We keep getting asked by small fire-watch and coastal search teams for something that can circle over an area all afternoon and send back day and heat pictures. They have two people, a van, a bench with hand tools and no mains power at the field. I'd like us to build them a twin-boom fixed-wing surveillance UAV, about 40 a year. It should stay up at least 5 hours at around 100 km/h and weigh no more than 65 kg at take-off. The cameras must look in any heading, from 15 degrees above the horizon to straight down, with nothing spoiling the view ahead. It also carries the teams' video computer: 130 x 170 x 84 mm, 2.6 kg, 40 W at 24 V.

It lives outdoors, so expect rain and runway grit. Design for 3.8 g in gusts, the usual light-aircraft limit, and for landings at 1.8 m/s of sink. Some fields have tarmac, and there it has to stop within 150 m of touching down. Others have only a short strip with a steel cable stretched across it, which will pull back at up to 2 g. If the autopilot dies, the drive must stop by itself. For the van, no piece may be longer than 2.3 m or wider than 1.5 m, and two people should rig it with one common hand tool. They'll do their own repairs, so think about what breaks.

I want the build cost near 30,000 euros, cameras and drive included. We have the usual light-aircraft workshop for machining, sheet, plastics and wood. Outside firms do composites, castings, moulding, welding, printing, springs, circuit boards and plating for us, so pick what pays at this volume.

The designer's answer:

**Weight and loads first**

1. **Design weight.** My dry budget is 43 kg, but the running estimate is 47.5 kg. I therefore size for 57.5 kg with 10 kg of fuel, and for landings at 57 kg, since the climb burns some of it.
   - Gust: 57.5 x 9.81 x 3.8 = 2,140 N of lift. An outer panel has a third of the 2.07 m² wing, so 710 N, less about 150 N for its own inertia: 560 N.
   - Cable: 57 x 9.81 x 2 = 1,120 N on the hook.
   - Landing: I take 2.1 m/s of sink, which is ½ x 57 x 2.1² = 126 J.

2. **Petrol, not batteries.** Cruise needs roughly 2.4 kW at the shaft. Five hours is 12 kWh, or about 60 kg of lithium cells, nearly the whole weight limit. A 13-litre tank holds 10 kg of petrol. At an estimated 1.6 kg/h that is about six hours. A bought 170 cc flat twin drives the propeller directly and carries a 500 W generator.

**Keeping the view clear and the propeller safe**

3. **Pusher propeller between the booms.** A nose propeller would put an 813 mm disc in front of the cameras. Behind the pod, the blade tips clear the booms by 592 - 22 - 406 = 164 mm.

4. **Camera ball under the nose.** Pan is endless through a slip ring, and tilt runs from 20° up to 90° down. Direct-drive motors give 0.25 and 0.08 N m without gear play. Four rubber dampers carry the ball. At its widest I expect a day picture 38° high, so at 15° up it reaches 34°, where the yoke's rim just clears it. Seen from the lens's upper rim, the pod begins at 41°; with the ball 35 mm higher it would begin at 9° and cut into the picture. The ball clears the runway by 339 mm.

5. **Carbon booms, 44 x 1 mm.** A 300 N tail load puts 150 N on each boom, 915 mm behind its socket. That is 137 N m over 1,420 mm³, or 97 MPa. Aluminium tubes of this size would add 0.4 kg behind the centre of mass, where the balance can least afford it.

**Splitting the wing for the van**

6. **Three pieces.** Two halves of this 4.8 m wing would each be 2.4 m long before any joiner. A 1.28 m centre wing stays on the pod and carries the boom sockets. Each outer panel is 2.0 m long with its joiner.

7. **Joiner.** A 46 x 1.5 mm tube of 7075 enters the 50 mm carbon centre spar. At its mouth it bears 560 N x 760 mm = 426 N m over 2,260 mm³, or 188 MPa, against about 500 at yield. One M6 screw holds each panel. Plugs that float in rubber bushes join the wires as the parts slide home.

8. **Formed skins.** Hand-laid laminate would be stiffer, but 27 skins an aircraft is 1,080 a year, each holding a mould while it cures. The cost aim decides for vacuum-formed sheet. Wing and tail are polycarbonate; the pod is PET, which spilt petrol does not craze. Thin sheet buckles, so 42 spruce stringers support the wing skins.

**Stopping on tarmac or on a cable**

9. **Main legs are the springs.** They are straight leaves of 7075, 15 mm thick, tapering from 68 to 30 mm. At 1,550 N and a 427 mm lever, the net section at the outer bolt sees about 300 MPa; at the hole's edge bending roughly doubles that, past yield. The leg's life must be worked out, and its root thickened if that is short. Aluminium 6061 would yield across the leg's whole width. Leg and tyre give about 84 mm, and 1,550 x 0.084 = 130 J for the pair. Against 126 J that is too close on an estimated travel; 1.8 m/s asks only 92 J. With the nose 8° up the 813 mm propeller has 124 mm, so 40 mm remain. An 864 mm one would leave 15 mm, which is too tight, since a blade strike throws splinters.

10. **Nose leg.** Its spring rises from 170 to 780 N over 50 mm, which absorbs 24 J beside an oil damper.

11. **Wheel brakes.** Two 5 N m brakes on 100 mm wheel radii give 100 N. From 21 m/s that is 57 x 21² / (2 x 100) = 126 m before air drag helps.

12. **Hook.** A taut cable would rise into a turning propeller. The engine is cut and the generator's controller parks the blades level before a catch frees the hook. A sprung plunger holds the hook on the ground, and a swivel lets it follow an off-centre cable.

**Moving the surfaces**

13. Hinge moments at 35 m/s and full throw:

| Axis | Needed | Servo, rated / peak |
|---|---|---|
| Elevator | 750 Pa x 1.09 m x 0.082² m² x 0.35 = 1.9 N m | 2 / 6 |
| Each aileron | 750 x 0.84 x 0.082² x 0.3 = 1.3 N m | 2 / 6 |
| Each rudder | 750 x 0.40 x 0.068² x 0.35 = 0.5 N m | 0.8 / 2.4 |
| Steering | about 1.8 N m in a 0.3 g taxi turn, estimated | 2 / 3, limited by a servo saver |

Ailerons and elevator turn on 3 mm stainless wires in aluminium lugs, driven by equal 26 mm arms. The rudder servos sit on the hinge line inside the fins and need no outside linkage.

**Fuel, fire and wiring**

14. The tank has its own drained bay behind a sealed bulkhead. Fuel crosses the firewall to starboard and the leads to port. The fuel valve is normally closed, and the autopilot must hold valve and ignition on.

15. Two 6S batteries and the generator feed a 24 V bus through a combiner. Separate 7.4 V regulators feed the two servo boards. Tail leads run inside the booms.

**How the pieces are made**

- Skins and leading-edge strips: vacuum-formed in hollow tools, so the outside is the accurate face, then routed. Each is an open shell without undercuts.
- Pod frames, webs and most ribs: laser-cut birch plywood. Tabs and slots locate the frames for gluing, and the spars locate the ribs. A broken one is cheap to cut again.
- Spars and booms: bought carbon tube, cut to length.
- Wing tips, fairings, camera shells, ribs of the control surfaces: PA12, powder-printed, which needs no tools for their hollow shapes.
- Gear block, axle blocks, legs, hook bracket: milled aluminium. Hubs, sleeve and axles: turned.
- Wing ribs at the pod and the booms, hinge lugs, horns and flanges: laser-cut aluminium. Nose fork: welded steel. Hook: welded stainless steel.
- Tank: rotationally moulded HDPE.
- Bought: engine, propeller, servos, brakes, bearings, tyres, cameras, radios, autopilot, batteries.

**Order of assembly and service**

1. Glue the pod frame round the hook bracket and gear block, strap in the tank, add the firewall and bond the frame into the tub.
2. Fit legs, wheels, nose leg and hook, then avionics and the camera ball, whose seam is bedded in silicone. Bond on the deck.
3. Mount engine and propeller, then bolt on the centre wing.
4. Close the tail, slide the booms home, then slide on the panels.
5. Fit the hatch, weigh and balance.

In the field, two panel screws and four boom screws take one 4 mm key. One flange of each wheel unscrews for the tyre. The servos of the control surfaces come out through hatches, and each main leg unbolts. Each aircraft comes with a repair kit: 1 mm polycarbonate patches, two-part polyurethane glue, and neutral-cure silicone for the camera ball's seam.

**Check against the brief**

- Take-off weight, 65 kg: met by estimate at 57.5 kg, though dry weight is 4.5 kg over my own budget.
- Five hours at around 100 km/h: about six estimated; to be tested.
- Camera angles: missed in part. The drives reach 20° up and 90° down at any heading, and the view ahead is clear up to 15°. But further round the pod's deeper belly comes into the picture at 15° up, and looking aft the pod and the nose leg hide the horizon. Hanging the ball lower still would not take the nose leg out of the way: may the aircraft turn instead to show what lies behind?
- Video computer and 24 V: size and supply met; it has about 10 mm above it. Its 40 W heat a closed bay, whose temperature must be worked out, and an air inlet added if it runs hot.
- No mains at the field: the generator carries the load in flight but doesn't charge the batteries. A charger fed by the van still has to be chosen.
- 3.8 g: the joiner has margin. Beside the pod the carbon spar bears more: 560 N x 1,286 mm over 3,170 mm³ is 227 MPa, before the centre wing's own lift. Its maker must confirm the tube's strength; the whole wing is to be load-tested.
- 1.8 m/s of sink: 92 J against about 130 J; the tyre's share must be measured, and the gear is to be drop-tested. The propeller keeps 40 mm off the ground; climb and fuel use with its 813 mm need testing.
- 150 m stop: 126 m worked once the brakes bite, but not shown from touchdown. The 24 m left is 1.1 s of rolling; brake delay and idle thrust must be added, and stronger brakes fitted if they use it up. To be tested.
- 2 g cable: to be tested, including the blade parking on which it depends.
- Engine stop: provided by valve and ignition cut-off; to be tested.
- Van: met; longest piece 2.0 m, widest 1.28 m.
- Rigging: met, six screws and one key.
- Rain and grit: wheel bearings and hatch are sealed, but the camera ball is not fully sealed. Missed there. Its seam is closed with a bead of silicone, which the teams renew when the cover has been off. Its turning joints still need labyrinth seals, since rubbing lips could stall the 0.08 N m tilt motor; their shape has to be worked out round the leads in the yoke, and a spray test must follow.
- Repairs: met for main legs, tyres and the servos of the control surfaces with hand tools. A torn skin must be cut off its ribs. Small tears are covered with the kit's glue-on patches, which are still to be tested.
- 30,000 euros: not costed. Every piece must be priced before we order. Formed skins, plywood frames, stock tubes and the moulded tank serve it.
- Balance: estimated at 43% of mean chord dry and 39% fuelled, against a neutral point near 53%. That is further aft than I would like and stays open: the neutral point must be calculated properly, and the tail lightened or the nose ballasted if the margin shrinks.

The model that follows doesn't have the labyrinth seals yet. They, the tested patches, an answer on the view aft and the open points above hold up its release.

design.py (build123d, millimetres) builds the pieces and their assembly, and ends with product, the parts list, where each made piece names the folder of its shop programs. Its other words: bodies: what moves as one, the first standing still; joins: how the copies of a body hold; joints: a tree, each at 0 in the pose drawn; flexible: thin and springy; stops: copies that meet at the end of a range; loops: pins that close a linkage; followers: pushed along until they touch; rolls: how it runs on the floor; springs: their two ends; cables: drawn only; order: each copy with the way it comes from, and how far; show: about six seconds of the product at work; along: threaded on before the wire is fixed; bends: pressed aside as the other moves; yearly: how many are made in a year; spec: the ratings, loads, sizes and flows of such a product; drives: what moves each axis; tools: tool points with their payload. Part 1 of 7:

FILE: design.py
"""Twin-boom pusher surveillance UAV. x runs to the port wing tip, y aft and z up from the runway."""

import functools
import math
from bisect import bisect
from itertools import accumulate

from build123d import *


SIDES = (1, -1)  # port, starboard
GLUE, BOND = 0.3, 0.12  # play of a bonded round seat; bond line under a skin
SEAM = 0.09  # half the bond line between two skins
EDGE = 0.5  # half the thickness of a trailing edge
PLY, RIB_PLY, FIREWALL_PLY = 6, 3, 9
SLOT_PLAY = 0.2
WING_SKIN, TAIL_SKIN, POD_SKIN = 1.0, 0.8, 1.8

# Wing. A section is leading edge, trailing edge, and depth above and below the chord plane.
WING_Z, CENTRE_X, PANEL_X = 668, 640, 2160
WING_ROOT, WING_END = (-62, 463, 49, 27), (-13, 297, 28, 15)
# A tip's two edges run on from the panel's as Bezier curves: toward TIP_RUN_X, and then by these poles (x, y, z).
TIP_RUN_X, TIP_CANT = 2310, 65
TIP_POLES = [(2418, 140, -38), (2394, 196, 100), (2400, 312, 43)], [(2385, 345, -7), (2393, 334, 25), (2398, 337, 38)]  # leading and trailing edge
TIP_PLUG, TIP_WALL, TIP_MOUTH = 10, 1.5, [(38, 5.5, 15), (170, 4.5, 11)]
SPAR_Y, REAR_Y, LEAD_Y, SPAR_Z = 85, 270, 150, 9  # main spar, rear tube and cable way
CENTRE_SPAR, REAR_TUBE = (50, 1.8), (20, 1.8)  # diameter and wall
JOINER, OUTER_SPAR, LOCATOR = (46, 1.5), (25, 1.5), (16, 1)
JOINER_X, OUTER_SPAR_X, LOCATOR_X = (400, 1410), (1250, 2148), (560, 890)
PANEL_BOLT_X, JOINER_NUT = 414, (22, 20)  # the nut's bore and length
SPAR_BUSH_X, SPAR_BUSH_L = (1252, 1388), 20
CENTRE_RIB_X = (130, 290, 460)
PANEL_RIB_X = (CENTRE_X, 880, 1120, 1400, 1680, 1910, 2142)
RIB_TAIL, RIB_RIM = 34, 9  # a rib stops short of the trailing edge; wood round its windows
LUG_T, LUG_W, LUG_Y, LUG_Z = 10, 28, (SPAR_Y, 296), 615  # wing lugs
DOUBLER = (60, 34, 3)  # spreads a wing bolt's load into the side plate
CONNECTOR_D, CONNECTOR_L, CONNECTOR_FLAT, CONNECTOR_FLANGE = 16, 18, 0.75, (19, 1.5)
PLUG_BUSH = (23, 4)  # the rubber ring in which a plug floats
STRINGER, STRIP_T, STRIP_SHARE = (5, 10), 0.8, 0.03
FIN_STRIP, FIN_STRIP_ROWS, FIN_STRIP_SHARE = (790, 1030), (800, 980), 0.05  # its ends, the heights at which it is fitted, and its share of the chord
STRINGERS = {"Centre stringer": (1 - CENTRE_X, 1278, (0.07, 0.15, 0.235, 0.325, 0.41, 0.5, 0.59, 0.68, 0.78, 0.87)),
             "Centre lower stringer": (-465, 930, (-0.16, -0.36, -0.52, -0.76)),
             "Long stringer": (CENTRE_X + 1, 1506, (0.08, 0.16, 0.24, 0.38, 0.48, 0.58, -0.16, -0.39)),
             "Middle stringer": (CENTRE_X + 1, 1046, (0.68,)),
             "Short stringer": (CENTRE_X + 1, 483, (0.325, 0.78, 0.87, -0.55, -0.72))}  # first x, length, shares of the chord (lower skin: negative)

# Ailerons and elevator share one section, hinges, servo hatch and linkage
FLAP_R, FLAP_CHORD, FLAP_GAP = 12, 82, 1.5
LIP_Y, WEB_Y = -7, -16.5  # the fixed skin's edge and the hinge web, from the hinge line
AILERON_L, AILERON_END_X, AILERON_Z = 840, 2148, 3.7
ELEVATOR_L = 544  # each half
WIRE_D, WIRE_BORE, WIRE_GUIDE, GUIDE_SEAT = 3, 3.2, (5, 0.8), 3
WIRE_TAILS, WIRE_SCREW_X, WIRE_SCREW_Z = (216, 26), 8, -9.5  # a wire's grip beyond an aileron and the elevator, and the set screw that clamps it
KNUCKLE_W, HINGE_W, HINGE_SLOT, HORN_T = 22, 6, 6.6, 4
FLAP_SPAR, HORN_PIN_Y = (22, 0.5), 13  # the carbon tube on which both skins lap in the nose; the pin that keys a horn to its knuckle
HINGE_T, HINGE_END, HINGE_FOOT = 8, 4.5, (20, 3.5)
ARM_R, LINK_L = 26, 88  # servo arm and horn; pushrod between centres
BAY_X, BAY_Y, BAY_FLOOR, HATCH_T = (-39, 33), 46, -10.2, 1.6  # opening and plate of a servo hatch, about the servo's ears
BAY_SCREWS = [(x, y) for x in (-34, 28) for y in (-36, 36)]
BAY_LEDGE = 6

# Servos: length, width, case above and below the ears, axis from the near end, length over ears, hole pitches
SERVO = (40.4, 20, 10, 26.7, 10.1, 54.5, 49.5, 10)
SLIM_SERVO = (35.5, 15, 7.5, 25, 8.5, 49, 43, 0)
EAR_T, SPLINE_D, ARM_T, ARM_TOP = 2.5, 5.9, 4, 7.6  # 25-tooth servo spline; the arm's top above the case
ARM_HOLES, STEER_R = (14, ARM_R), 32
BALL_W, ROD_END_L, ROD_END_THREAD = 6, 21, 10  # M3 rod end
LINK_Z = SERVO[2] + ARM_TOP + 0.5 + BALL_W / 2  # plane of the pushrod above the ears

# Booms: roll-wrapped carbon tubes, like the spars
BOOM_X, BOOM_Z, BOOM, BOOM_Y = 592, 624, (44, 1), (160, 1525)
SOCKET, SOCKET_Y, SOCKET_FLAT = (48, 1.8), (150, 585), 23.4
BOOM_BOLT_Y, BOOM_RIB_T = (205, 365), 12
BOOM_NOSE_ROWS = [(-62, 28, 2), (-59, 27, 9), (-48, 23, 18), (-28, 16, 24), (5, 9, 26), (50, 4, 26), (100, 1, 25), (150, 0, 24)]  # y, rise, radius

# Tail. Fin rows: height, leading edge, trailing edge, half thickness, bow of the rounded ends.
FIN_ROWS = [(472, 1598, 1785, 0, -18), (475, 1594, 1785, 5, -16), (481, 1585, 1786, 9.5, -10), (505, 1552, 1786, 14, -2), (550, 1497, 1787, 18, 0),
            (580, 1458, 1788, 19.5, 0), (600, 1416, 1789, 20, 0), (624, 1378, 1789, 20, 0), (655, 1384, 1793, 20, 0), (684, 1412, 1800, 20, 0),
            (720, 1446, 1809, 19, 0), (800, 1498, 1829, 17.5, 0), (890, 1556, 1852, 15.5, 0), (980, 1614, 1874, 13.5, 0), (1040, 1652, 1890, 12.5, 2),
            (1064, 1668, 1896, 10.5, 14), (1073, 1674, 1898, 6, 24), (1077, 1677, 1899, 0, 27)]
FAIRING_Y = (1356, 1550, 1660)  # the boom's fairing: mouth, shoulder, point
FAIRING_R, FAIRING_LAND, FAIRING_SWELL = BOOM[0] / 2 + BOND + TAIL_SKIN, 12, 0.7  # it is bonded to the boom at its mouth
RUDDER_FOOT, RUDDER_RAKE, RUDDER_L = (1715, 669), 17.5, 396
RUDDER_SECTIONS = ((10.5, 79), (7.5, 56))  # nose radius and chord at foot and head
RUDDER_LIP, RUDDER_WEB, RUDDER_RIB, RUDDER_SERVO = -7.5, -13, 14, -15.1  # about the hinge line
RUDDER_JOURNAL, RUDDER_BRIDGE = 9, -5.5  # the lower hinge: its diameter, and the underside of its bearing
FIN_BAY, FIN_BAY_SCREWS, SERVO_DROP = ((-46, -1.9), (-38, 18.5)), [(-30, -32.5), (-30, 13.5)], 4.5  # the servo's hatch in each fin's port side
FIN_SPAR, FIN_SPAR_AT, FIN_SPAR_SPAN, FIN_RIB_AT = (14, 1), -105, (-88, 325), (110, 310)
ROOT_BLOCK_T, BOSS_X, FIN_SPIGOT, FIN_FLANGE_T = 9.5, 24, 45, 3
FIN_TONGUE, FIN_WINDOW = [(1528, 0, 23), (1630, 0, 15), (1668, 0, 8.5), (1598, 14, 14)], (1567, 22)  # the root fitting's outline (y, height over the boom, radius)
FIN_LEAD_AT, FIN_LEAD_HOLE = (13.2, -8), 6  # the leads pass on both sides of the tongue
TAIL_BOLT_Y, TAIL_BOLT_X, TAIL_LEAD_Y = (1545, 1668), 34, 1630  # the bolts stand out from the fins on their sleeves
TAILPLANE, TAIL_X = (1410, 1772, 23), 548
TAIL_SPAR, TAIL_SPAR_Y, TAIL_RIB_X, TAIL_PLUG = (20, 1), 1505, (100, 320), 10
INSERT_M6, INSERT_M4, INSERT_M3_HOLE = 12, 8, 3.9
TAIL_SLEEVE, CRUSH_BLOCK = (10, 1.8), (16, 12)  # keep the bolts from crushing fin and boom

# Pod rows: y, half width, height above and depth below the seam.
POD_Z, POD_FULL, POD_DRAFT = 594, (2.4, 2.5), 0.03
POD_ROWS = [(-972, 0, 0, 0), (-960, 27, 22, 36), (-930, 54, 40, 68), (-880, 82, 54, 100), (-800, 112, 69, 131), (-700, 132, 79, 154),
            (-550, 146, 86, 172), (-350, 151, 91, 181), (-150, 151, 97, 187), (100, 150, 100, 186), (300, 145, 95, 175), (433, 134, 60, 166)]
NOSE_Y, POD_END, HATCH_Y = POD_ROWS[0][0], POD_ROWS[-1][0], -64
DECK_Y = HATCH_Y + 0.5
HATCH_SCREW, HATCH_SLIDE = (-80, 20), 14
HATCH_DOWELS = dict(nose=[(-70, 26), (70, 26)], bay=[(-106, 22), (106, 22)])
SILL, SILL_TOP, SEAL, SEAL_SQUEEZE = (8, 12), 6.2, (4, 4), 1.2  # the lip behind the pod's seam, and the foam on it
FRAME_Y = dict(nose=-732, bay=-514, tank=-184, gear=264, rear=342)  # aft faces
SIDE_X, SIDE_TOP, LAP_Z = 114, 40, -34  # side plates, about the seam
SIDE_TABS, TAB_W = (-45, -5), 30
FLOOR_Z = dict(shelf=546, deck=566, nose=476, payload=450, tank=448, tray=551)  # top faces
FLOOR_TABS = dict(shelf=35, deck=80, nose=45, payload=60, tank=22)
TANK, TANK_Y, TANK_R, TANK_WALL, TANK_STRAPS = (196, 426, 182), 36, 26, 3, (-70, 50)  # 13 litres
KEEL_X, KEEL_TABS = 13, (-130, -10, 100)
BUNG_Y, BUNG_D, BUNG_FREE, VENT_AT = -125, 25, 28, (-40, 362)
FILLER_Z, DRAINS, DRAIN_HOLE = 545, [(-30, -140), (0, -140), (30, -140), (0, -205)], 8  # the filler is on the port side
TANK_CHOCK, TANK_CHOCK_Z, TANK_PAD_T = (110, 50), 519, 10
BULKHEAD_WAYS, FIREWALL_WAY = [(25, 44), (-25, 44), (84, 44)], (88, -60)  # grommets of the leads
STRAP_W, STRAP_T = 20, 1.2
BATTERY, BATTERY_AT = (64, 168, 60), (76, -640)
COMPUTER, COMPUTER_Y, COMPUTER_COLUMNS = (130, 170, 84), -412, (-45, 45)
TRAY_POSTS = [(x, y) for x in (-76, 76) for y in (-405, -236)]
TRAY, TRAY_Y = (216, 300), -352
POWER_BOARD, POWER_BOARD_AT = (120, 60), (-42, -443)
COMBINER, COMBINER_AT = (26, 64, 12), (-42, -488)
SERVO_BOARD, SERVO_BOARD_AT = (66, 56), [(35, -238), (-35, -238)]
POWER_PLUGS = {"inlet": (4, -23), "main switch": (26, -23), "port regulator": (-40, 20), "starboard regulator": (-53, 6), "parking": (-53, -9),
               "payload": (-19, 20), "avionics": (0, 20), "ignition": (19, 20), "ignition switch": (38, 20)}
SERVO_PLUGS = {"aileron": (-18, 16), "rudder": (-7, 16), "third": (4, 16), "fourth": (15, 16), "supply": (-15, -17), "autopilot": (14, -20)}
UNITS = {"Generator regulator": ((54, 66, 24), (48, -454)), "Port regulator": ((46, 44, 22), (-28, -366)), "Starboard regulator": ((46, 44, 22), (-78, -366)),
         "Data radio": ((76, 48, 18), (50, -366)), "Brake driver": ((24, 40, 10), (94, -244))}  # size and place on the tray
AUTOPILOT, AUTOPILOT_Y, UNIT_EAR = (94, 48, 24), -302, 4.5
IGNITION, IGNITION_AT = (40, 64, 20), (57, -106)  # behind the firewall
FILTER_AT, FUEL_VALVE, FUEL_VALVE_AT, FUEL_STUB = (-20, 20), (24, 24, 16), (-88, -60), 8  # ahead of the firewall
CONTROLLER, CONTROLLER_Y = (30, 34, 10), -764
BOARD_T, BOARD_EDGE, BOARD_LIFT = 1.6, 4.5, 6
SWITCH_X, SWITCH_Y, SWITCH_Z, SWITCH_BOSS = (141, 149), (-470, -435), 569, 22  # on the port side
AERIAL_X, AERIAL_Y, AERIAL_Z, AERIAL_TUBE = 235, -207, (226, 470, 583), (16, 1.5)  # foot, step and top; the stubs' spar
AERIAL_D, AERIAL_STUB_Z = (14, 20), 484
AERIAL_STUB_ROWS = [(112, -246, -116, 20), (132, -238, -134, 17), (152, -232, -150, 15), (176, -228, -164, 13), (202, -225, -174, 12), (228, -222, -182, 11.5)]  # x, leading and trailing edge, half thickness
FRONT_HOUSING, FRONT_HOUSING_Y, FRONT_HOUSING_TOP = (80, 84), -686, 694
REAR_HOUSING, REAR_HOUSING_Y, REAR_HOUSING_TOP = (176, 92), -113, 722
PITOT_Z, PITOT_L, PITOT_SEAT = 586, 62, 0.4
PITOT_BORE, PITOT_BLOCK = 7.2, (32, 8.6, 13, 18)  # the block's width under and between the sills, its length and depth
PATCH_AERIAL, PAD_T = (40, 10), 3

TRACK_X, GEAR_Y, WHEEL_D, WHEEL_W, HUB_D = 505, 300, 200, 50, 90
LEG_T, LEG_W, LEG_SLOPE, LEG_APEX, LEG_START, LEG_KNEE_X, LEG_RUN = 15, (68, 30), 40, 541, 24, 460, 570
LEG_BLEND, LEG_CORNER, LEG_ROUND = 200, 5, 3  # radii at the taper's ends, at the corners and along the edges
FOOT_BOLTS, FOOT_PAD, FOOT_THREAD, FOOT_TOE = (520, 556), (508, 19), 12, 15  # along the leg: the axle block's bolts, and the start and depth of its pad
BRAKE, BRAKE_PLATE_T, BRAKE_GAP, BRAKE_PIN = (76, 40, 22), 3, 0.2, (5, 16, 6)  # outside, bore and length of the magnet; its torque pin's diameter, radius and length
BRAKE_FLANGE = (60, 4)  # on the armature's sleeve
LEG_BOLTS, GEAR_BLOCK, GEAR_BLOCK_BOLTS = (32, 70), (84, 450, 528), [(-68, 462), (68, 462), (0, 519)]
GEAR_BOLT_HOLE, GEAR_DOUBLER, GEAR_DOUBLER_Z = 8.4, (164, 42, 3), 470  # the doubler spreads the lower bolts' load into a gear frame
GEAR_WINDOW = [(-44, 465, 9), (44, 465, 9), (0, 501, 9)]
BEARING_6001, BEARING_6801 = (12, 28, 8, 17.1), (12, 21, 5, 14.9)  # bore, outside, width, inner ring
HUB_W, HUB_LIP, HUB_WEB, TYRE_STRETCH = 44, 4, 6, 0.025
HUB_SCREW_CIRCLE, NOSE_HUB_THREAD = 51, 11.5  # one flange comes off for the tyre
AXLE_FIT, SEAT_GRIP = 0.02, 0.02  # play in a bearing, and interference round it

# Nose gear
NOSE_LEG_Y, TRAIL, NOSE_WHEEL_D, NOSE_HUB_D = -622, 50, 140, 60
STRUT, STRUT_TOP, STROKE, STEER = (22, 1.5), 614, 50, 30
STRUT_FIT, STRUT_GROUND_Z = 0.06, 380  # it is ground where it runs in its bushes
FORK_W, CHEEK_T, HOOD_R, HOOD_T, HOOD_ARC = 50, 2, 76, 3, (26, 100)
SLEEVE_D, SLEEVE_BORE, SLEEVE_Z, SLEEVE_FLANGE, SLEEVE_BOLTS, BUSH_L = 32, 25, (440, 612), (60, 4), 48, 15
COLLAR_D, COLLAR_T, PIN_D, STEERING_PIN_L, SLEEVE_SLOT, SLOT_W = 48, 10, 6, 40, (24, 7), 6.2
THRUST_BEARING, CIRCLIP = (30, 47, 3, 2.75), (28.6, 1.6, 1.5)  # AXK 3047 on an AS washer, and its LS washer; DIN 471 groove and ring
COLLAR_TOP = FLOOR_Z["deck"] + SERVO[2] + ARM_TOP
PIN_Z = COLLAR_TOP - COLLAR_T / 2
PLUG_D, PLUG_L = 18.7, 20
SPRING = dict(wire=3.5, outer=18, active_coils=41, free_length=239, fitted_length=225)  # 170 N preload, 780 N and 24 J at full stroke
NOSE_DAMPER, NOSE_BUFFER = (10, 160, 4, 6), (9, 20)  # inside the spring: body, its length, rod and studs; the buffer on the rod

# Arresting hook
HOOK_PIVOT, HOOK_DROP, HOOK_L, HOOK_TUBE, HOOK_PLATE = (140, 352), 44, 425, (12, 2), 6
HOOK_PIN, HOOK_EYE_R, HOOK_NECK, HOOK_HEEL, TANG = 8, 11, 62, (26, 10), (18, 5)
HOOK_EYE_W, HOOK_BUFFER, HOOK_BUFFER_ARM = 20, (8, 12, 16), 16  # the buffer stands on the heel, so far ahead of the pivot
HOOK_LINK_T, HOOK_FORK, SWIVEL_X, SWIVEL_PIN, SWIVEL = 8, (33, 49, 26), 42, 4, 20  # the fork's root, tip and height; degrees to each side
HOOK_CAM, PLUNGER, PLUNGER_NOSE, PLUNGER_Y = (11, 16, 15), (16, 14), (8, 4), 151.5  # the cam's throw, angle and radius
HOOK_SPRING = dict(wire=2.2, outer=15, active_coils=11, free_length=55, fitted_length=44)  # 115 N with the hook down, 220 N stowed
SADDLE, SADDLE_Y = (30, 12), 418  # centres the stowed hook
BUMPER, BUMPER_Y = (16, 12), 385
SHOE = ([(50, 14), (47, -20), (14, -60)], [(6, -53), (32, -22), (37, -1)])  # back and throat, from the arm's end
BRACKET_W, BRACKET_R, BRACKET_Y, BRACKET_BEAM, BRACKET_BOLTS = 22, 20, (112, 172), 15, (124, 160, 205, 242)
CATCH_Z, CATCH_T, CATCH_SWING = 478, 3, 24

# Camera ball
BALL_AT, BALL_R, BALL_FLAT, BALL_WALL = (0, -822, 412), 73, 62, 2.5
WINDOWS, WINDOW_D, WINDOW_T, WINDOW_AT = (25, -15), 42, 2, 67.6  # degrees above the horizon
YOKE_R, YOKE_TOP, YOKE_T, YOKE_GAP = 34, 86, 10, 1
PAN_MOTOR, TILT_MOTOR = (64, 24, 13, 50, 30), (35, 20, 0, 24, 12)  # diameter, length, bore, stator and rotor bolt circles
GIMBAL_GROMMET, WALL_GROMMET = (8, 5, 11, 1.5), (16, 12, 19, 2)  # hole, bore, flange and its thickness
GIMBAL_PLATE_T, DAMPER, DAMPER_AT = 3, (15, 15, 4, 1.5), 40
CAMERA_WALL, CAMERA_Z = 20, (26, -18)
GYRO, GYRO_AT = (14, 20, 5), (-41, 4)
BALL_SCREWS = [(x, z) for x in (-37, 37) for z in (-42, 42)]
YOKE_SCREWS, SLIP_RING, CAMERA_EARS = (-16, 16), (12.4, 6, 30, 22), 26  # body, rotor, flange and bolt circle

# Engine and propeller
THRUST_Z, MOUNT_AT, ENGINE_PLATE_T, ENGINE_BOLTS, SHIELD_T = 588, (52, 48), 5, 32, 0.5
MOUNT = (25, 20, 6, 2)  # diameter, height, thread and end plates of a rubber mount
TETHER_AT, WIDE_WASHER = (14, -51), (18, 6.4, 1.6)  # a wire rope that holds the engine if its mounts tear; ISO 7093 M6
ENGINE_Y = POD_END + MOUNT[1] + ENGINE_PLATE_T
CYLINDER_Y, THROTTLE_AT, GENERATOR_Y, GENERATOR_D = (70, 86), (88, 54), (148, 183), 132  # from the engine's mounting face
THROTTLE_SERVO_Y, CRANKCASE_D, FIN_D, CHOKE_D = 44, 84, 84, 21
PROP_Y, PROP_HUB, PROP_PITCH, PROP_BOLTS, PROP_WASHER = 706, (60, 28), 406, 34, (50, 5)  # 32 x 16 inch
BLADE_ROWS = [(20, 36, 20, 22), (60, 46, 36, 18), (110, 58, 45, 13), (170, 64, 41, 10), (240, 57, 32, 7), (312, 40, 22, 4.5), (377, 25, 11, 3),
              (406, 14, 4, 1.6)]  # radius, chord, its part ahead of the centre line, thickness
DUCT_SCREWS, DUCT_WALL = [(68, -14), (68, 14)], 1.5


# ---------------------------------------------------------------- helpers

CUT, KEEP = Mode.SUBTRACT, Mode.INTERSECT
UP_FROM = (Align.CENTER, Align.CENTER, Align.MIN)
X, Y, Z = Vector(1, 0, 0), Vector(0, 1, 0), Vector(0, 0, 1)


def sin(degrees):
    return math.sin(math.radians(degrees))


def cos(degrees):
    return math.cos(math.radians(degrees))


def atan(rise, run):
    return math.degrees(math.atan2(rise, run))


def at(origin, z=Z, x=None):
    """The place at origin whose z axis points along z."""
    return Plane(origin, x_dir=x, z_dir=z).location


def ring_of(count, circle, start=0):
    return [(circle / 2 * cos(start + 360 * k / count), circle / 2 * sin(start + 360 * k / count)) for k in range(count)]


def curve(points):
    return Edge.make_spline([Vector(p) for p in points], parameters=list(range(len(points))))


def closed(*runs):
    """A closed outline: each run of points is a smooth curve or a line, and straight lines join the runs."""
    edges = []
    for run, following in zip(runs, runs[1:] + runs[:1]):
        if len(run) > 1:
            edges.append(curve(run) if len(run) > 2 else Edge.make_line(*run))
        if (Vector(run[-1]) - Vector(following[0])).length > 1e-6:
            edges.append(Edge.make_line(run[-1], following[0]))
    return Wire(edges)


def face(*runs):
    """The face inside a closed outline on the XY plane, looking up."""
    made = Face(closed(*runs))
    return made if made.normal_at().Z > 0 else -made


def polygon(points):
    return face(*[[p] for p in points])


def hull(*circles):
    """The outline of a belt round circles (x, y, radius) that are listed anticlockwise."""
    ways = [atan(b[1] - a[1], b[0] - a[0]) - math.degrees(math.acos((a[2] - b[2]) / math.dist(a[:2], b[:2]))) for a, b in zip(circles, circles[1:] + circles[:1])]
    rim = lambda c, angle: (c[0] + c[2] * cos(angle), c[1] + c[2] * sin(angle))
    edges = []
    for k, c in enumerate(circles):
        start, turn = ways[k - 1], (ways[k] - ways[k - 1]) % 360
        edges += [Edge.make_three_point_arc(rim(c, start), rim(c, start + turn / 2), rim(c, start + turn)),
                  Edge.make_line(rim(c, ways[k]), rim(circles[(k + 1) % len(circles)], ways[k]))]
    return Face(Wire(edges))


def between(xs, values, x):
    """The value at x on a smooth curve through the given ones that never overshoots them."""
    steps = [b - a for a, b in zip(xs, xs[1:])]
    rates = [(b - a) / h for a, b, h in zip(values, values[1:], steps)]
    slopes = [rates[0], *(2 * p * q / (p + q) if p * q > 0 else 0 for p, q in zip(rates, rates[1:])), rates[-1]]
    k = min(max(bisect(xs, x) - 1, 0), len(steps) - 1)
    t, h = (x - xs[k]) / steps[k], steps[k]
    return (1 + 2 * t) * (1 - t) ** 2 * values[k] + t * (1 - t) ** 2 * h * slopes[k] + t * t * (3 - 2 * t) * values[k + 1] + t * t * (t - 1) * h * slopes[k + 1]


def last_where(holds, low, high):
    """The greatest value between low and high for which holds() is true."""
    for _ in range(36):
        low, high = ((low + high) / 2, high) if holds((low + high) / 2) else (low, (low + high) / 2)
    return low


def spaced(start, end, count):
    return [start + (end - start) * k / (count - 1) for k in range(count)]


def holes(points, d):
    """Round holes in the current sketch."""
    with Locations(*points):
        Circle(d / 2, mode=CUT)


def windows(points, width, height, radius=0.0):
    """Rectangular openings in the current sketch."""
    with Locations(*points):
        RectangleRounded(width, height, radius, mode=CUT) if radius else Rectangle(width, height, mode=CUT)


def rod(start, way, d, length, mode=Mode.ADD):
    """A round boss, or with CUT a bore, in the current part."""
    add(Solid.make_cylinder(d / 2, length, Plane(start, z_dir=way)), mode=mode)


def block(low, high, mode=Mode.ADD):
    """A box between two corners in the current part."""
    add(Solid.make_box(*(b - a for a, b in zip(low, high)), Plane(low)), mode=mode)


def turned(profile):
    """A profile of (radius, z) points revolved about z."""
    with BuildPart() as part:
        revolve(Plane.XZ * polygon(profile), Axis.Z)
    return part.part


def flatted(d, play=0.0):
    """A round with two flats, which clock a connector."""
    with BuildSketch(mode=Mode.PRIVATE) as outline:
        Circle((d + play) / 2)
        Rectangle(d + play - 2 * CONNECTOR_FLAT, 2 * d, mode=KEEP)
    return outline.face()


def sleeve(d, bore, length):
    with BuildPart() as part:
        Cylinder(d / 2, length, align=UP_FROM)
        Cylinder(bore / 2, length, align=UP_FROM, mode=CUT)
    return part.part


def tube(size, length):
    return sleeve(size[0], bore_of(size), length)


def bore_of(size):
    return size[0] - 2 * size[1]


def mirrored(shape, plane):
    with BuildPart() as part:
        add(shape.mirror(plane))
    return part.part


# ---------------------------------------------------------------- aerofoils

CHORD_STEPS = [(k / 14) ** 2 for k in range(15)]


def naca(u):
    """The NACA four-digit thickness at the share u of the chord, 1 at its greatest."""
    return 10 * (0.2969 * math.sqrt(u) - 0.126 * u - 0.3516 * u ** 2 + 0.2843 * u ** 3 - 0.1036 * u ** 4)


def foil(le, te, depth, inset=0.0, end=math.inf):
    """Points (y, z) on one side of an aerofoil, inset under its surface, from the nose to y = end or to the chord plane."""
    def point(u):
        run, rise = (te - le) * 1e-7, EDGE * 1e-7 + depth * (naca(u + 1e-7) - naca(u))
        slant = math.hypot(run, rise)
        return le + (te - le) * u + inset * rise / slant, EDGE * u + depth * naca(u) - inset * run / slant
    last = last_where(lambda u: point(u)[1] > 0 and point(u)[0] < end, 0.001, 1) if inset or end < te else 1
    return [(le + inset, 0)] + [point(last * u) for u in CHORD_STEPS[1:]]


def foil_face(section, inset=0.0, end=math.inf):
    le, te, up, down = section
    return face(foil(le, te, up, inset, end), [(y, -z) for y, z in foil(le, te, down, inset, end)][::-1])


def foil_loop(le, te, up, down):
    """An aerofoil's outline as one curve round the nose."""
    return closed(foil(le, te, up)[::-1] + [(y, -z) for y, z in foil(le, te, down)[1:]])


def foil_span(section, y, inset):
    """Lowest and highest z inside an aerofoil at y."""
    le, te, up, down = section
    return -foil(le, te, down, inset, y)[-1][1], foil(le, te, up, inset, y)[-1][1]


def half_foil(x, section, side, wall=0.0):
    """The upper (1) or lower (-1) half of a section at x: solid, or as a skin of that wall."""
    le, te, depth = section[0], section[1], section[2 if side > 0 else 3]
    lay = lambda points: [(x, y, side * z) for y, z in points]
    inside = [lay(foil(le, te, depth, wall)[::-1])] if wall else []
    return closed(lay(foil(le, te, depth)), lay([(te, 0)]), *inside)


def wing_section(x):
    share = max(abs(x) - CENTRE_X, 0) / (PANEL_X - CENTRE_X)
    return tuple(a + (b - a) * share for a, b in zip(WING_ROOT, WING_END))


TAIL_SECTION = (*TAILPLANE, TAILPLANE[2])


def foil_body(section_at, start, end, side, wall=0.0):
    return Solid.make_loft([half_foil(x, section_at(x), side, wall) for x in (start, end)], ruled=True)


def lighten(section, inset, bays):
    """Windows in the current rib sketch, one between each pair of stations, following its depth."""
    for front, rear in bays:
        ends = []
        for y, way in ((front, 1), (rear, -1)):
            radius = 0
            for _ in range(3):
                low, high = foil_span(section, y + way * radius, inset)
                radius = min((high - low) / 2 - RIB_RIM, (rear - front) / 2 - 3)
            ends.append((y + way * radius, (low + high) / 2, radius))
        add(hull(*ends), mode=CUT)


def trimmed(shell, openings=None, ends=0.0):
    """A formed shell, its rim and its ends in x set back for the bond lines, and its openings routed along z."""
    box = shell.bounding_box()
    low, high = (SEAM, box.max.Z + 1) if box.center().Z > 0 else (box.min.Z - 1, -SEAM)
    with BuildPart() as skin:
        add(shell)
        block((box.min.X + (ends or -1), box.min.Y - 1, low), (box.max.X - (ends or -1), box.max.Y + 1, high), KEEP)
        if openings:
            extrude(openings, amount=300, both=True, mode=CUT)
    return skin.part


# ---------------------------------------------------------------- control surfaces: x along the hinge, y aft

def flap_points(radius, chord, inset):
    """Nose, middle of the nose arc, its end, and the point where the straight flank meets the middle plane or the trailing edge."""
    tangent = atan(EDGE, chord) + math.degrees(math.acos(radius / math.hypot(chord, EDGE)))
    r = radius - inset
    arc = [(r * cos(a), r * sin(a)) for a in (180, 90 + tangent / 2, tangent)]
    return arc + [(r / cos(tangent), 0) if inset > EDGE else (chord, EDGE)]


def flap_wire(x, radius, chord, wall=0.0):
    lay = lambda points: [(x, y, z) for y, z in points]
    outer, rear = lay(flap_points(radius, chord, 0)), (x, chord, 0)
    edges = [Edge.make_three_point_arc(*outer[:3]), Edge.make_line(*outer[2:]), Edge.make_line(outer[3], rear)]
    if not wall:
        return Wire(edges + [Edge.make_line(rear, outer[0])])
    inner = lay(flap_points(radius, chord, wall))[::-1]
    return Wire(edges + [Edge.make_line(rear, inner[0]), Edge.make_line(*inner[:2]), Edge.make_three_point_arc(*inner[1:]), Edge.make_line(inner[3], outer[0])])


def flap_face(radius, chord, inset):
    """The whole section (y, z) inset under the skin, cut off where it is 2 thick."""
    nose, _, top, tail = flap_points(radius, chord, inset)
    end = (top[0] + (tail[0] - top[0]) * (top[1] - 1) / (top[1] - tail[1]), 1)
    low = lambda p: (p[0], -p[1])
    return Face(Wire([Edge.make_three_point_arc(top, nose, low(top)), Edge.make_line(low(top), low(end)), Edge.make_line(low(end), end), Edge.make_line(end, top)]))


def flap_body(length, wall=0.0):
    return Solid.make_loft([flap_wire(x, FLAP_R, FLAP_CHORD, wall) for x in spaced(-length / 2, length / 2, 12)])


def hinge_stations(length):
    return spaced(-(length - KNUCKLE_W) / 2, (length - KNUCKLE_W) / 2, 3 if length == AILERON_L else 2)


def flap_openings(length):
    with BuildSketch() as notches:
        with Locations(*[(x, -FLAP_R - 2) for x in hinge_stations(length)]):
            RectangleRounded(HINGE_SLOT + 2, 17, 2.5)
    return notches.sketch


SWEEP = atan(WING_ROOT[1] - WING_END[1], PANEL_X - CENTRE_X)  # of the trailing edge, forward


def aileron_frame(side):
    """The middle of an aileron's hinge line, about the wing's chord plane."""
    x = AILERON_END_X - AILERON_L / 2 * cos(SWEEP)
    return Pos(side * x, wing_section(x)[1] - FLAP_CHORD / cos(SWEEP), AILERON_Z) * Rot(0, 0, -side * SWEEP)


DROOP = Rot(-atan(AILERON_Z, FLAP_CHORD), 0, 0)
ELEVATOR_FRAME = Pos(0, TAILPLANE[1] - FLAP_CHORD, 0)
ELEVATOR_HALVES = [s * (HORN_T + ELEVATOR_L) / 2 for s in SIDES]
ELEVATOR_HINGES = [half + x for half in ELEVATOR_HALVES for x in hinge_stations(ELEVATOR_L)]
AILERON_ROOT = -AILERON_L / 2 - HORN_T - FLAP_GAP  # inboard edge of the port cut-out


def point(frame, x=0.0, y=0.0, z=0.0):
    return (frame * Pos(x, y, z)).position


def inner_span(section_at, frame, x, y, inset):
    """Lowest and highest z inside the skins under the point (x, y) of a hinge frame, measured from the hinge."""
    p = point(frame, x, y)
    return [z - p.Z for z in foil_span(section_at(p.X), p.Y, inset)]


def bay_frame(section_at, frame, link_x, turn, wall):
    """Where a servo's ears lie, so that its frame rests on the lower skin and its pushrod runs at link_x; turn is the way its shaft points."""
    x, y, reach = link_x - turn * LINK_Z, -LINK_L, BAY_Y + BAY_LEDGE
    for _ in range(4):
        front, rear = (max(inner_span(section_at, frame, x + turn * u, y + v, wall + BOND)[0] for u in (BAY_X[0] - BAY_LEDGE, BAY_X[1] + BAY_LEDGE)) for v in (-reach, reach))
        pitch = atan(rear - front, 2 * reach)
        z = (front + rear) / 2 - BAY_FLOOR / cos(pitch)
        y = -math.sqrt(LINK_L ** 2 - z ** 2)
    return frame * Pos(x, y, z) * Rot(pitch, 0, 0) * Rot(0, 0, 90 - 90 * turn)


def tail_section(_):
    return TAIL_SECTION


LINK_OFF = 0.5 + BALL_W / 2  # from a horn's face to its pushrod
AILERON_BAY = {s: bay_frame(wing_section, aileron_frame(s), s * (LINK_OFF - AILERON_L / 2), s, WING_SKIN) for s in SIDES}
ELEVATOR_BAY = bay_frame(tail_section, ELEVATOR_FRAME, HORN_T / 2 + LINK_OFF, 1, TAIL_SKIN)


def in_plan(frame, x, y):
    """The point (x, y) of a frame, and the frame's heading, as seen from above."""
    p, way = point(frame, x, y), frame.x_axis.direction
    return Location((p.X, p.Y), atan(way.Y, way.X))


def patch(frame, xs, ys, radius=0.0):
    """A rectangle of the current sketch that lies between xs and ys of a frame."""
    with Locations(in_plan(frame, sum(xs) / 2, sum(ys) / 2)):
        RectangleRounded(xs[1] - xs[0], ys[1] - ys[0], radius) if radius else Rectangle(xs[1] - xs[0], ys[1] - ys[0])


# ---------------------------------------------------------------- fin: X aft, Y up, Z across

def fin_shape(u):
    return naca(u) * (1 + 0.35 * u * u)


def fin_bow(u, bow):
    """The rounded top or foot along the chord, 1 at its fullest; it leaves the leading edge at that edge's slope."""
    knee, gain = (0.13, 1.56) if bow > 0 else (0.24, 2.0)
    return gain * (1 - math.exp(-u / knee)) * (1 - u)


FIN_RUN = [0, *accumulate(math.dist((a[0], a[1] / 2, 4 * a[3], a[4]), (b[0], b[1] / 2, 4 * b[3], b[4])) for a, b in zip(FIN_ROWS, FIN_ROWS[1:]))]
RUDDER_FRAME = at((*RUDDER_FOOT, 0), -Z, (sin(RUDDER_RAKE), cos(RUDDER_RAKE), 0))


def fin_row(run, inset):
    row = lambda s: [between(FIN_RUN, column, s) for column in zip(*FIN_ROWS)]
    (z, le, te, half, bow), before, after = row(run), row(max(run - 2, 0)), row(min(run + 2, FIN_RUN[-1]))
    rake = min(math.hypot(1, (after[1] - before[1]) / (after[0] - before[0])), 2)
    return z + 0.55 * inset * (1 - 2 * run / FIN_RUN[-1]) ** 9, le + 0.7 * inset * rake, te, half, bow


def fin_half(p, inset):
    """Half the fin's thickness, inset under the skin, at a point of its straight part."""
    _, le, te, half, _ = fin_row(last_where(lambda s: fin_row(s, inset)[0] < p.Y, 0, FIN_RUN[-1]), inset)
    return EDGE - inset + half * fin_shape(min(max((p.X - le) / (te - le), 0), 1))


@functools.cache
def fin_cushion(inset=0.0):
    """One side of the fin without the boom's fairing, inset under its surface."""
    rows = [fin_row(run, inset) for run in spaced(0, FIN_RUN[-1], 49)]
    surface = Shell.make_loft([Wire([curve([(le + (te - le) * u, z + bow * fin_bow(u, bow), EDGE - inset + half * fin_shape(u)) for u in CHORD_STEPS])]) for z, le, te, half, bow in rows]).face()
    base = Face(surface.outer_wire())
    sides = Solid.extrude(base, (0, 0, -6)).faces().sort_by(Axis.Z)[:-1]
    return Solid(Shell([surface, *sides])).fix()


def fin_body(inset=0.0, mouth=FAIRING_Y[0]):
    """One side of the fin with the fairing; it reaches past the middle plane."""
    r = FAIRING_R - inset
    with BuildPart() as body:
        with BuildSketch():
            with BuildLine():
                straight = Polyline((FAIRING_Y[2], BOOM_Z + 11 - inset), (FAIRING_Y[2], BOOM_Z), (mouth, BOOM_Z), (mouth, BOOM_Z + r), (FAIRING_Y[0] + FAIRING_LAND, BOOM_Z + r),
                                    (FAIRING_Y[0] + 2 * FAIRING_LAND, BOOM_Z + r + FAIRING_SWELL), (FAIRING_Y[1], BOOM_Z + r + FAIRING_SWELL))
                TangentArc(straight @ 1, straight @ 0, tangent=(1, 0))
            make_face()
        revolve(axis=Axis((0, BOOM_Z, 0), X))
        add(fin_cushion(inset))
    return body.part


# ---------------------------------------------------------------- pod: z = 0 at the seam

POD_RUN = [math.sqrt(row[0] - NOSE_Y) for row in POD_ROWS]


def pod_sizes(y, inset=0.0):
    """Half width, height and depth at y, inset under the surface."""
    size = lambda k, y: between(POD_RUN, [row[k] for row in POD_ROWS], math.sqrt(max(y - NOSE_Y, 0)))
    return [min(size(k, y - inset * sin(a)) - inset * cos(a) for a in (range(-35, 91, 5) if inset else [0])) for k in (1, 2, 3)]


def pod_point(sizes, side, angle):
    """The point (x, z) at that angle from port on the upper (1) or lower (-1) half of a section."""
    n, high = (POD_FULL[0], sizes[1]) if side > 0 else (POD_FULL[1], sizes[2])
    grow = (abs(cos(angle)) ** n + abs(sin(angle)) ** n) ** (-1 / n)
    return (sizes[0] - POD_DRAFT * high * abs(sin(angle)) * grow) * cos(angle) * grow, side * high * sin(angle) * grow


def pod_width(y, z, inset=0.0):
    sizes, side = pod_sizes(y, inset), 1 if z > 0 else -1
    return pod_point(sizes, side, last_where(lambda a: abs(pod_point(sizes, side, a)[1]) < abs(z), 0, 90))[0]


def pod_height(y, x, side, inset=0.0):
    sizes = pod_sizes(y, inset)
    return pod_point(sizes, side, last_where(lambda a: pod_point(sizes, side, a)[0] > abs(x), 0, 90))[1]


def pod_arc(sizes, side):
    return [pod_point(sizes, side, a) for a in spaced(0, 180, 25)]


@functools.cache
def pod_body(side, inset=0.0):
    """The upper (1) or lower (-1) half of the pod; it reaches past the seam and the firewall."""
    wires = []
    for run in [u * u for u in spaced(0.7, 20, 20)] + spaced(440, POD_END + 12 - NOSE_Y, 25):
        y = NOSE_Y + run + inset * max(1 - run / 400, 0)
        arc = [(x, y, z) for x, z in pod_arc(pod_sizes(y, inset), side)]
        past = -side * (5 + inset)
        wires.append(closed(arc, [(arc[-1][0], y, past), (arc[0][0], y, past)]))
    return Solid.make_loft(wires)


def pod_shell(side, start, end):
    with BuildPart() as shell:
        add(pod_body(side))
        add(pod_body(side, POD_SKIN), mode=CUT)
        block((-200, start, min(side * 200, 0)), (200, end, max(side * 200, 0)), KEEP)
    return shell.part


def pod_section(side, plane, xs, ys, gap=BOND):
    """The room inside one half of the pod, in the coordinates of a plane and between limits on it."""
    window = plane.location * polygon([(xs[0], ys[0]), (xs[1], ys[0]), (xs[1], ys[1]), (xs[0], ys[1])])
    found = (plane.location.inverse() * (pod_body(side, POD_SKIN + gap) & window)).face()
    return found if found.normal_at().Z > 0 else -found


def frame_outline(aft, thickness, above=BOND):
    """Adds the outline (x, z) of a frame that fits the pod between its two faces; above is its play under the upper shell."""
    for side, gap in zip(SIDES, (above, BOND)):
        add(min((pod_section(side, Plane.XZ.offset(-y), (-200, 200), sorted((0, side * 200)), gap) for y in (aft, aft - thickness)), key=lambda half: half.area))


def floor_face(name, front, rear):
    """The outline (x, y) of a floor that meets the tub on both sides."""
    return pod_section(-1, Plane.XY.offset(FLOOR_Z[name] - PLY - POD_Z), (-200, 200), (front, rear))


# ---------------------------------------------------------------- wing: z = 0 on the chord plane

LUG_X = SIDE_X - 0.15 - LUG_T  # inboard face of a wing lug
RIB_INSET = WING_SKIN + BOND
WEB_FRONT = WEB_Y - RIB_PLY


def make_centre_upper_skin():
    return trimmed(foil_body(wing_section, -CENTRE_X, CENTRE_X, 1, WING_SKIN), ends=SEAM)


def centre_openings():
    with BuildSketch() as openings:
        with Locations((0, LEAD_Y)):
            SlotOverall(84, 36)
        for side in SIDES:
            add(hull((side * BOOM_X, SOCKET_Y[0] - 22, 19.5), (side * BOOM_X, BOOM_BOLT_Y[1] + 19, 8)))
            with Locations(*[(side * (LUG_X + LUG_T / 2), y) for y in (LUG_Y[0], LUG_Y[1] - 8)]):
                RectangleRounded(LUG_T + 4, LUG_W + 22, 2.5)
            with Locations((side * PANEL_BOLT_X, SPAR_Y)):
                Circle(6.5)
    return openings.sketch


def make_centre_lower_skin():
    return trimmed(foil_body(wing_section, -CENTRE_X, CENTRE_X, -1, WING_SKIN), centre_openings(), SEAM)


def panel_openings(surface):
    """The aileron's cut-out in the port panel, and in its lower skin the servo hatch and the horn's notch."""
    with BuildSketch() as openings:
        patch(aileron_frame(1), (AILERON_ROOT, AILERON_L / 2 + 30), (LIP_Y, FLAP_CHORD + 15), 2.5)
        if surface < 0:
            patch(aileron_frame(1), (AILERON_ROOT, AILERON_ROOT + 10), (WEB_Y + 0.5, 10), 2.5)
            patch(AILERON_BAY[1] * Pos(0, 0, BAY_FLOOR - HATCH_T / 2), BAY_X, (-BAY_Y, BAY_Y), 5)
    return openings.sketch


@functools.cache
def panel_skin(surface):
    return trimmed(foil_body(wing_section, CENTRE_X, PANEL_X, surface, WING_SKIN), panel_openings(surface), SEAM)


def make_port_upper_skin():
    return panel_skin(1)


def make_port_lower_skin():
    return panel_skin(-1)


def make_starboard_upper_skin():
    return mirrored(panel_skin(1), Plane.YZ)


def make_starboard_lower_skin():
    return mirrored(panel_skin(-1), Plane.YZ)


def web_y(x):
    """The front face of the aileron's web at x."""
    return wing_section(x)[1] - (FLAP_CHORD - WEB_FRONT) / cos(SWEEP)


def stringer_seat(x, share):
    """Where a stringer meets the skin at x, and the way out of the wing there."""
    section = wing_section(x)
    y = section[0] + abs(share) * (section[1] - section[0])
    height = lambda y: foil_span(section, y, RIB_INSET)[share > 0]
    return Vector(x, y, height(y)), Vector(0, height(y - 1) - height(y + 1), 2).normalized() * math.copysign(1, share)


def stringer_places(start, length, shares):
    places = []
    for side in SIDES if start > 0 else SIDES[:1]:
        for share in shares:
            (first, _), (_, out), (last, _) = (stringer_seat(side * x, share) for x in spaced(start, start + length, 3))
            way = (last - first).normalized()
            places.append(at(first, out - way * out.dot(way), way))
    return places


def stringer_notches(x, thickness, under=SLOT_PLAY / 2):
    """Notches in the current rib sketch for the stringers that cross it."""
    for start, length, shares in STRINGERS.values():
        for share in shares if start < x + thickness / 2 < start + length else ():
            (first, _), (seat, out), (last, _) = (stringer_seat(at_x, share) for at_x in spaced(x, x + thickness, 3))
            with Locations(Location((seat.Y, seat.Z), atan(-out.Y, out.Z))):
                Rectangle(STRINGER[0] + SLOT_PLAY + abs(last.Y - first.Y), 2 * (STRINGER[1] + under), mode=CUT)


def stringer(name):
    """At 3.8 g the skin's crest bears 5 MPa, and between two stringers it buckles at 8."""
    with BuildPart() as strip:
        Box(STRINGERS[name][1], *STRINGER, align=(Align.MIN, Align.CENTER, Align.MAX))
    return strip.part


def make_centre_stringer():
    return stringer("Centre stringer")


def make_centre_lower_stringer():
    return stringer("Centre lower stringer")


def make_long_stringer():
    return stringer("Long stringer")


def make_middle_stringer():
    return stringer("Middle stringer")


def make_short_stringer():
    return stringer("Short stringer")


NOSE_STRIPS = dict(centre=(wing_section, -CENTRE_X, CENTRE_X, RIB_INSET), panel=(wing_section, CENTRE_X, PANEL_RIB_X[6] + PLY, RIB_INSET),
                   tailplane=(tail_section, TAIL_PLUG - TAIL_X, TAIL_X - TAIL_PLUG, TAIL_SKIN + BOND))  # section, ends, and depth under the surface


def strip_edge(section):
    return section[0] + STRIP_SHARE * (section[1] - section[0])


def strip_frame(name, side=1):
    """The plane of a nose strip's two edges, looking forward, at the middle of its length."""
    section_at, start, end, _ = NOSE_STRIPS[name]
    first, last = (Vector(side * x, strip_edge(section_at(x)), 0) for x in (start, end))
    way = (last - first).normalized() * side
    return at((first + last) / 2, way.cross(Z), way)


def nose_runs(x, section, inset):
    """The upper and lower curve of an aerofoil's nose at x, back to the strip's edges."""
    upper, lower = ([(x, y, side * z) for y, z in foil(*section[:2], depth, inset, strip_edge(section))] for side, depth in zip(SIDES, section[2:]))
    return [upper[::-1], lower]


def nose_strip(name):
    section_at, start, end, inset = NOSE_STRIPS[name]
    outline = lambda x: closed(*nose_runs(x, section_at(x), inset), *[run[::-1] for run in nose_runs(x, section_at(x), inset + STRIP_T)[::-1]])
    with BuildPart() as strip:
        add(Solid.make_loft([strip_frame(name).inverse() * outline(x) for x in (start, end)], ruled=True))
        Box(end - start - 2, 100, 100, mode=KEEP)
    return strip.part


def make_centre_nose_strip():
    return nose_strip("centre")


def make_port_nose_strip():
    return nose_strip("panel")


def make_starboard_nose_strip():
    return mirrored(nose_strip("panel"), Plane.YZ)


def make_tailplane_nose_strip():
    return nose_strip("tailplane")


def rib_outline(section, inset, end):
    """Adds a rib's outline to the current sketch, with a rebate for the nose strip."""
    add(foil_face(section, inset, end))
    windows([(strip_edge(section) - 19, 0)], 40, 100)
    add(foil_face(section, inset + STRIP_T + BOND, strip_edge(section) + 2))

def wing_rib(x, thickness, spar, rear=None, connector=0):
    """A rib drawn as (y, z), cut to the section at its outboard face; beside the aileron it ends at the web."""
    section = wing_section(x + thickness)
    along = lambda share: section[0] + share * (section[1] - section[0])
    clear = spar[0] / 2 + RIB_RIM
    first = LEAD_Y + connector / 2 + RIB_RIM if connector else SPAR_Y + clear
    with BuildPart() as rib:
        with BuildSketch():
            rib_outline(section, RIB_INSET, web_y(x + thickness) - 0.1 if x > PANEL_RIB_X[2] else section[1] - RIB_TAIL)
            stringer_notches(x, thickness)
            holes([(SPAR_Y, SPAR_Z)], spar[0] + GLUE)
            if spar != OUTER_SPAR:
                lighten(section, RIB_INSET + STRINGER[1] - 3, [(along(0.08), SPAR_Y - clear), (first, REAR_Y - 19 if rear else along(0.6))])
            if rear:
                holes([(REAR_Y, SPAR_Z)], rear[0] + GLUE)
            if connector:
                add(Pos(LEAD_Y, SPAR_Z) * flatted(connector, SLOT_PLAY), mode=CUT)
        extrude(amount=thickness)
    return rib.part


def make_plug_bush():
    """Lets a plug find its socket from 1 off centre."""
    with BuildPart() as bush:
        with BuildSketch():
            add(flatted(PLUG_BUSH[0]))
            add(flatted(CONNECTOR_D), mode=CUT)
        extrude(amount=PLUG_BUSH[1])
    return bush.part


def make_centre_rib():
    return wing_rib(0, RIB_PLY, CENTRE_SPAR, REAR_TUBE)


def make_centre_end_rib():
    return wing_rib(CENTRE_X - PLY, PLY, CENTRE_SPAR, REAR_TUBE, CONNECTOR_D)


def make_panel_root_rib():
    return wing_rib(PANEL_RIB_X[0], PLY, JOINER, LOCATOR, PLUG_BUSH[0])


def make_panel_rib_a():
    return wing_rib(PANEL_RIB_X[1], RIB_PLY, JOINER, LOCATOR)


def make_panel_rib_b():
    return wing_rib(PANEL_RIB_X[2], RIB_PLY, JOINER)


def make_panel_rib_c():
    return wing_rib(PANEL_RIB_X[3], RIB_PLY, JOINER)


def make_panel_rib_d():
    return wing_rib(PANEL_RIB_X[4], RIB_PLY, OUTER_SPAR)


def make_panel_rib_e():
    return wing_rib(PANEL_RIB_X[5], RIB_PLY, OUTER_SPAR)


def make_panel_tip_rib():
    return wing_rib(PANEL_RIB_X[6], PLY, OUTER_SPAR)


def web(stations, spans, lugs=()):
    """A plywood web whose two edges follow the lowest and highest points given at each station, with a slot for each hinge lug."""
    with BuildPart() as part:
        with BuildSketch():
            add(face([(u, low) for u, (low, _) in zip(stations, spans)], [(u, high) for u, (_, high) in zip(stations, spans)][::-1]))
            if lugs:
                windows([(u, 0) for u in lugs], HINGE_W + SLOT_PLAY, HINGE_T + SLOT_PLAY)
        extrude(amount=RIB_PLY)
    return part.part


def make_aileron_web():
    along = lambda x, y: (x - point(aileron_frame(1), 0, y).X) / cos(SWEEP)
    stations = spaced(along(PANEL_RIB_X[2] + RIB_PLY + 0.1, WEB_FRONT), along(PANEL_RIB_X[6] + PLY, WEB_Y), 5)
    return web(stations, [inner_span(wing_section, aileron_frame(1), u, WEB_Y, RIB_INSET) for u in stations], hinge_stations(AILERON_L))


def make_aileron_riblet():
    stations = spaced(WEB_Y + 0.1, FLAP_CHORD - RIB_TAIL + 8, 4)
    return web(stations, [inner_span(wing_section, aileron_frame(1), AILERON_ROOT, v, RIB_INSET) for v in stations])


LEAD_IN = 0.6  # on the tubes that are plugged together in the field
RIM_BREAK, SHEET_BREAK = 0.4, 0.2  # on the cut edges that a hand meets


def drilled_tube(size, length, crossings=(), spigots=(), mouths=()):
    """A tube along z with holes (z, direction, diameter, through both walls); at the z of each spigot and mouth it has a lead-in."""
    with BuildPart() as part:
        add(tube(size, length))
        leads = [(z, size[0]) for z in spigots] + [(z, bore_of(size)) for z in mouths]
        for z, d in leads:
            chamfer([edge for edge in part.edges().filter_by(GeomType.CIRCLE) if abs(edge.arc_center.Z - z) + abs(2 * edge.radius - d) < 0.01], LEAD_IN)
        for z, way, d, both in crossings:
            rod(Z * z + way * size[0], -way, d, size[0] * (2 if both else 1), CUT)
    return part.part


CENTRE_SPAR_HOLES = [(CENTRE_X + s * PANEL_BOLT_X, -Y, 6.6, False) for s in SIDES]
JOINER_HOLES = [(PANEL_BOLT_X - JOINER_X[0], -Y, 6.6, False)]


def centre_spar():
    """Its mouths are eased and its bolt holes drilled on assembly."""
    return drilled_tube(CENTRE_SPAR, 2 * CENTRE_X, CENTRE_SPAR_HOLES, mouths=(0, 2 * CENTRE_X))


def rear_tube():
    return tube(REAR_TUBE, 2 * CENTRE_X)


def make_wing_joiner():
    return drilled_tube(JOINER, JOINER_X[1] - JOINER_X[0], JOINER_HOLES, spigots=[0])


def outer_spar():
    return tube(OUTER_SPAR, OUTER_SPAR_X[1] - OUTER_SPAR_X[0])


def make_locating_tube():
    return drilled_tube(LOCATOR, LOCATOR_X[1] - LOCATOR_X[0], spigots=[0])


def chamfered_ring(d, bore, length, edge=0.5):
    """The profile of a ring whose outer edges are broken."""
    return [(bore / 2, 0), (d / 2 - edge, 0), (d / 2, edge), (d / 2, length - edge), (d / 2 - edge, length), (bore / 2, length)]


JOINER_NUT_PROFILE = chamfered_ring(bore_of(JOINER) - GLUE, *JOINER_NUT)
SPAR_BUSH_PROFILE = chamfered_ring(bore_of(JOINER) - GLUE, OUTER_SPAR[0] + GLUE, SPAR_BUSH_L)


def make_joiner_nut():
    with BuildPart() as nut:
        add(turned(JOINER_NUT_PROFILE))
        rod(Z * JOINER_NUT[1] / 2, -Y, 6, JOINER[0], CUT)
    return nut.part


def make_spar_bush():
    return turned(SPAR_BUSH_PROFILE)


SPAR_RING, REAR_RING = (SPAR_Y, SPAR_Z, CENTRE_SPAR[0] / 2 + 7), (REAR_Y, SPAR_Z, REAR_TUBE[0] / 2 + 8)
FITTING_CORNER, FITTING_ROOM = 7, 1


def blend_inside_corners(sketch, radius):
    """Rounds the inside corners of the current sketch's outline."""
    outline = sketch.face()
    inside = [v for v in outline.outer_wire().vertices() if sum(outline.is_inside((v.X + x, v.Y + y)) for x, y in ring_of(24, 1, 7)) > 13]
    fillet(inside, radius)


def make_wing_lug_rib():
    """Ties both tubes to the pod: its two lugs reach down between the side plates."""
    with BuildPart() as rib:
        with BuildSketch() as outline:
            add(hull(SPAR_RING, REAR_RING))
            add(hull((LUG_Y[0], LUG_Z - WING_Z, LUG_W / 2), (LUG_Y[0], SPAR_Z, LUG_W / 2)))
            add(hull((LUG_Y[1], LUG_Z - WING_Z, LUG_W / 2), REAR_RING))
            blend_inside_corners(outline, FITTING_CORNER)
            holes([SPAR_RING[:2]], CENTRE_SPAR[0] + SLOT_PLAY)
            holes([REAR_RING[:2]], REAR_TUBE[0] + SLOT_PLAY)
            add(hull((LEAD_Y - 10, SPAR_Z, 16), (REAR_Y - 30, SPAR_Z, 10)), mode=CUT)
            stringer_notches(LUG_X, LUG_T, FITTING_ROOM)
            holes([(y, LUG_Z - WING_Z) for y in LUG_Y], 6)
        extrude(amount=LUG_T)
    return rib.part


BOOM_SEAT_Z, BOOM_THREAD = BOOM_Z + SOCKET_FLAT - WING_Z, 15


def make_boom_rib():
    """Ties both tubes to a boom's socket, which is bonded and bolted under it."""
    with BuildPart() as rib:
        with BuildSketch():
            add(hull(SPAR_RING, (BOOM_BOLT_Y[1] + 12, BOOM_SEAT_Z + 3, 5), (BOOM_BOLT_Y[1] + 12, BOOM_SEAT_Z + 22, 5), REAR_RING))
            windows([(REAR_Y, BOOM_SEAT_Z - 10)], 2 * REAR_Y, 20)
            holes([SPAR_RING[:2]], CENTRE_SPAR[0] + SLOT_PLAY)
            holes([REAR_RING[:2]], REAR_TUBE[0] + SLOT_PLAY)
            add(hull((LEAD_Y - 10, SPAR_Z - 1, 20), (BOOM_BOLT_Y[0] - 32, SPAR_Z - 1, 18)), mode=CUT)
            holes([(BOOM_BOLT_Y[0] + 28, SPAR_Z - 5)], 32)
            add(hull((REAR_Y + 32, 0, 12), (BOOM_BOLT_Y[1] - 24, -3.5, 8)), mode=CUT)
            stringer_notches(BOOM_X - BOOM_RIB_T / 2, BOOM_RIB_T, FITTING_ROOM)
        extrude(amount=BOOM_RIB_T)
        for y in BOOM_BOLT_Y:
            rod((y, BOOM_SEAT_Z, BOOM_RIB_T / 2), Y, 6, BOOM_THREAD, CUT)
    return rib.part


TIP_EDGES = [[Vector(x, wing_section(x)[k], 0) for x in (PANEL_X, TIP_RUN_X)] + [Vector(p) for p in poles] for k, poles in enumerate(TIP_POLES)]


def bezier(poles, t):
    return poles[0] if len(poles) == 1 else bezier([a + (b - a) * t for a, b in zip(poles, poles[1:])], t)


def tip_section(t, wall=0.0):
    """The outline of the tip, or of its hollow, at the share t of the way from the panel to its end."""
    le, te = (bezier(poles, t) for poles in TIP_EDGES)
    chord, aft, cant = (te - le).length, (te - le).normalized(), TIP_CANT * t ** 3
    up, down = (depth * chord / (WING_END[1] - WING_END[0]) - 1.2 * wall for depth in WING_END[2:])
    return at(le, aft.cross(Vector(-sin(cant), 0, cos(cant))), aft) * foil_loop((1.5 + 6 * t) * wall, chord - 12 * wall, up, down)


def wire_way(end, length):
    """In the current part, from a surface's end: the hole through which its hinge wire is drawn, and that of the wire's screw."""
    down = -end.z_axis.direction
    rod(end.position, end.x_axis.direction, WIRE_BORE, length, CUT)
    rod(point(end, WIRE_SCREW_X), down, 4, -WIRE_SCREW_Z, CUT)
    rod(point(end, WIRE_SCREW_X, 0, WIRE_SCREW_Z), down, 6, 10, CUT)
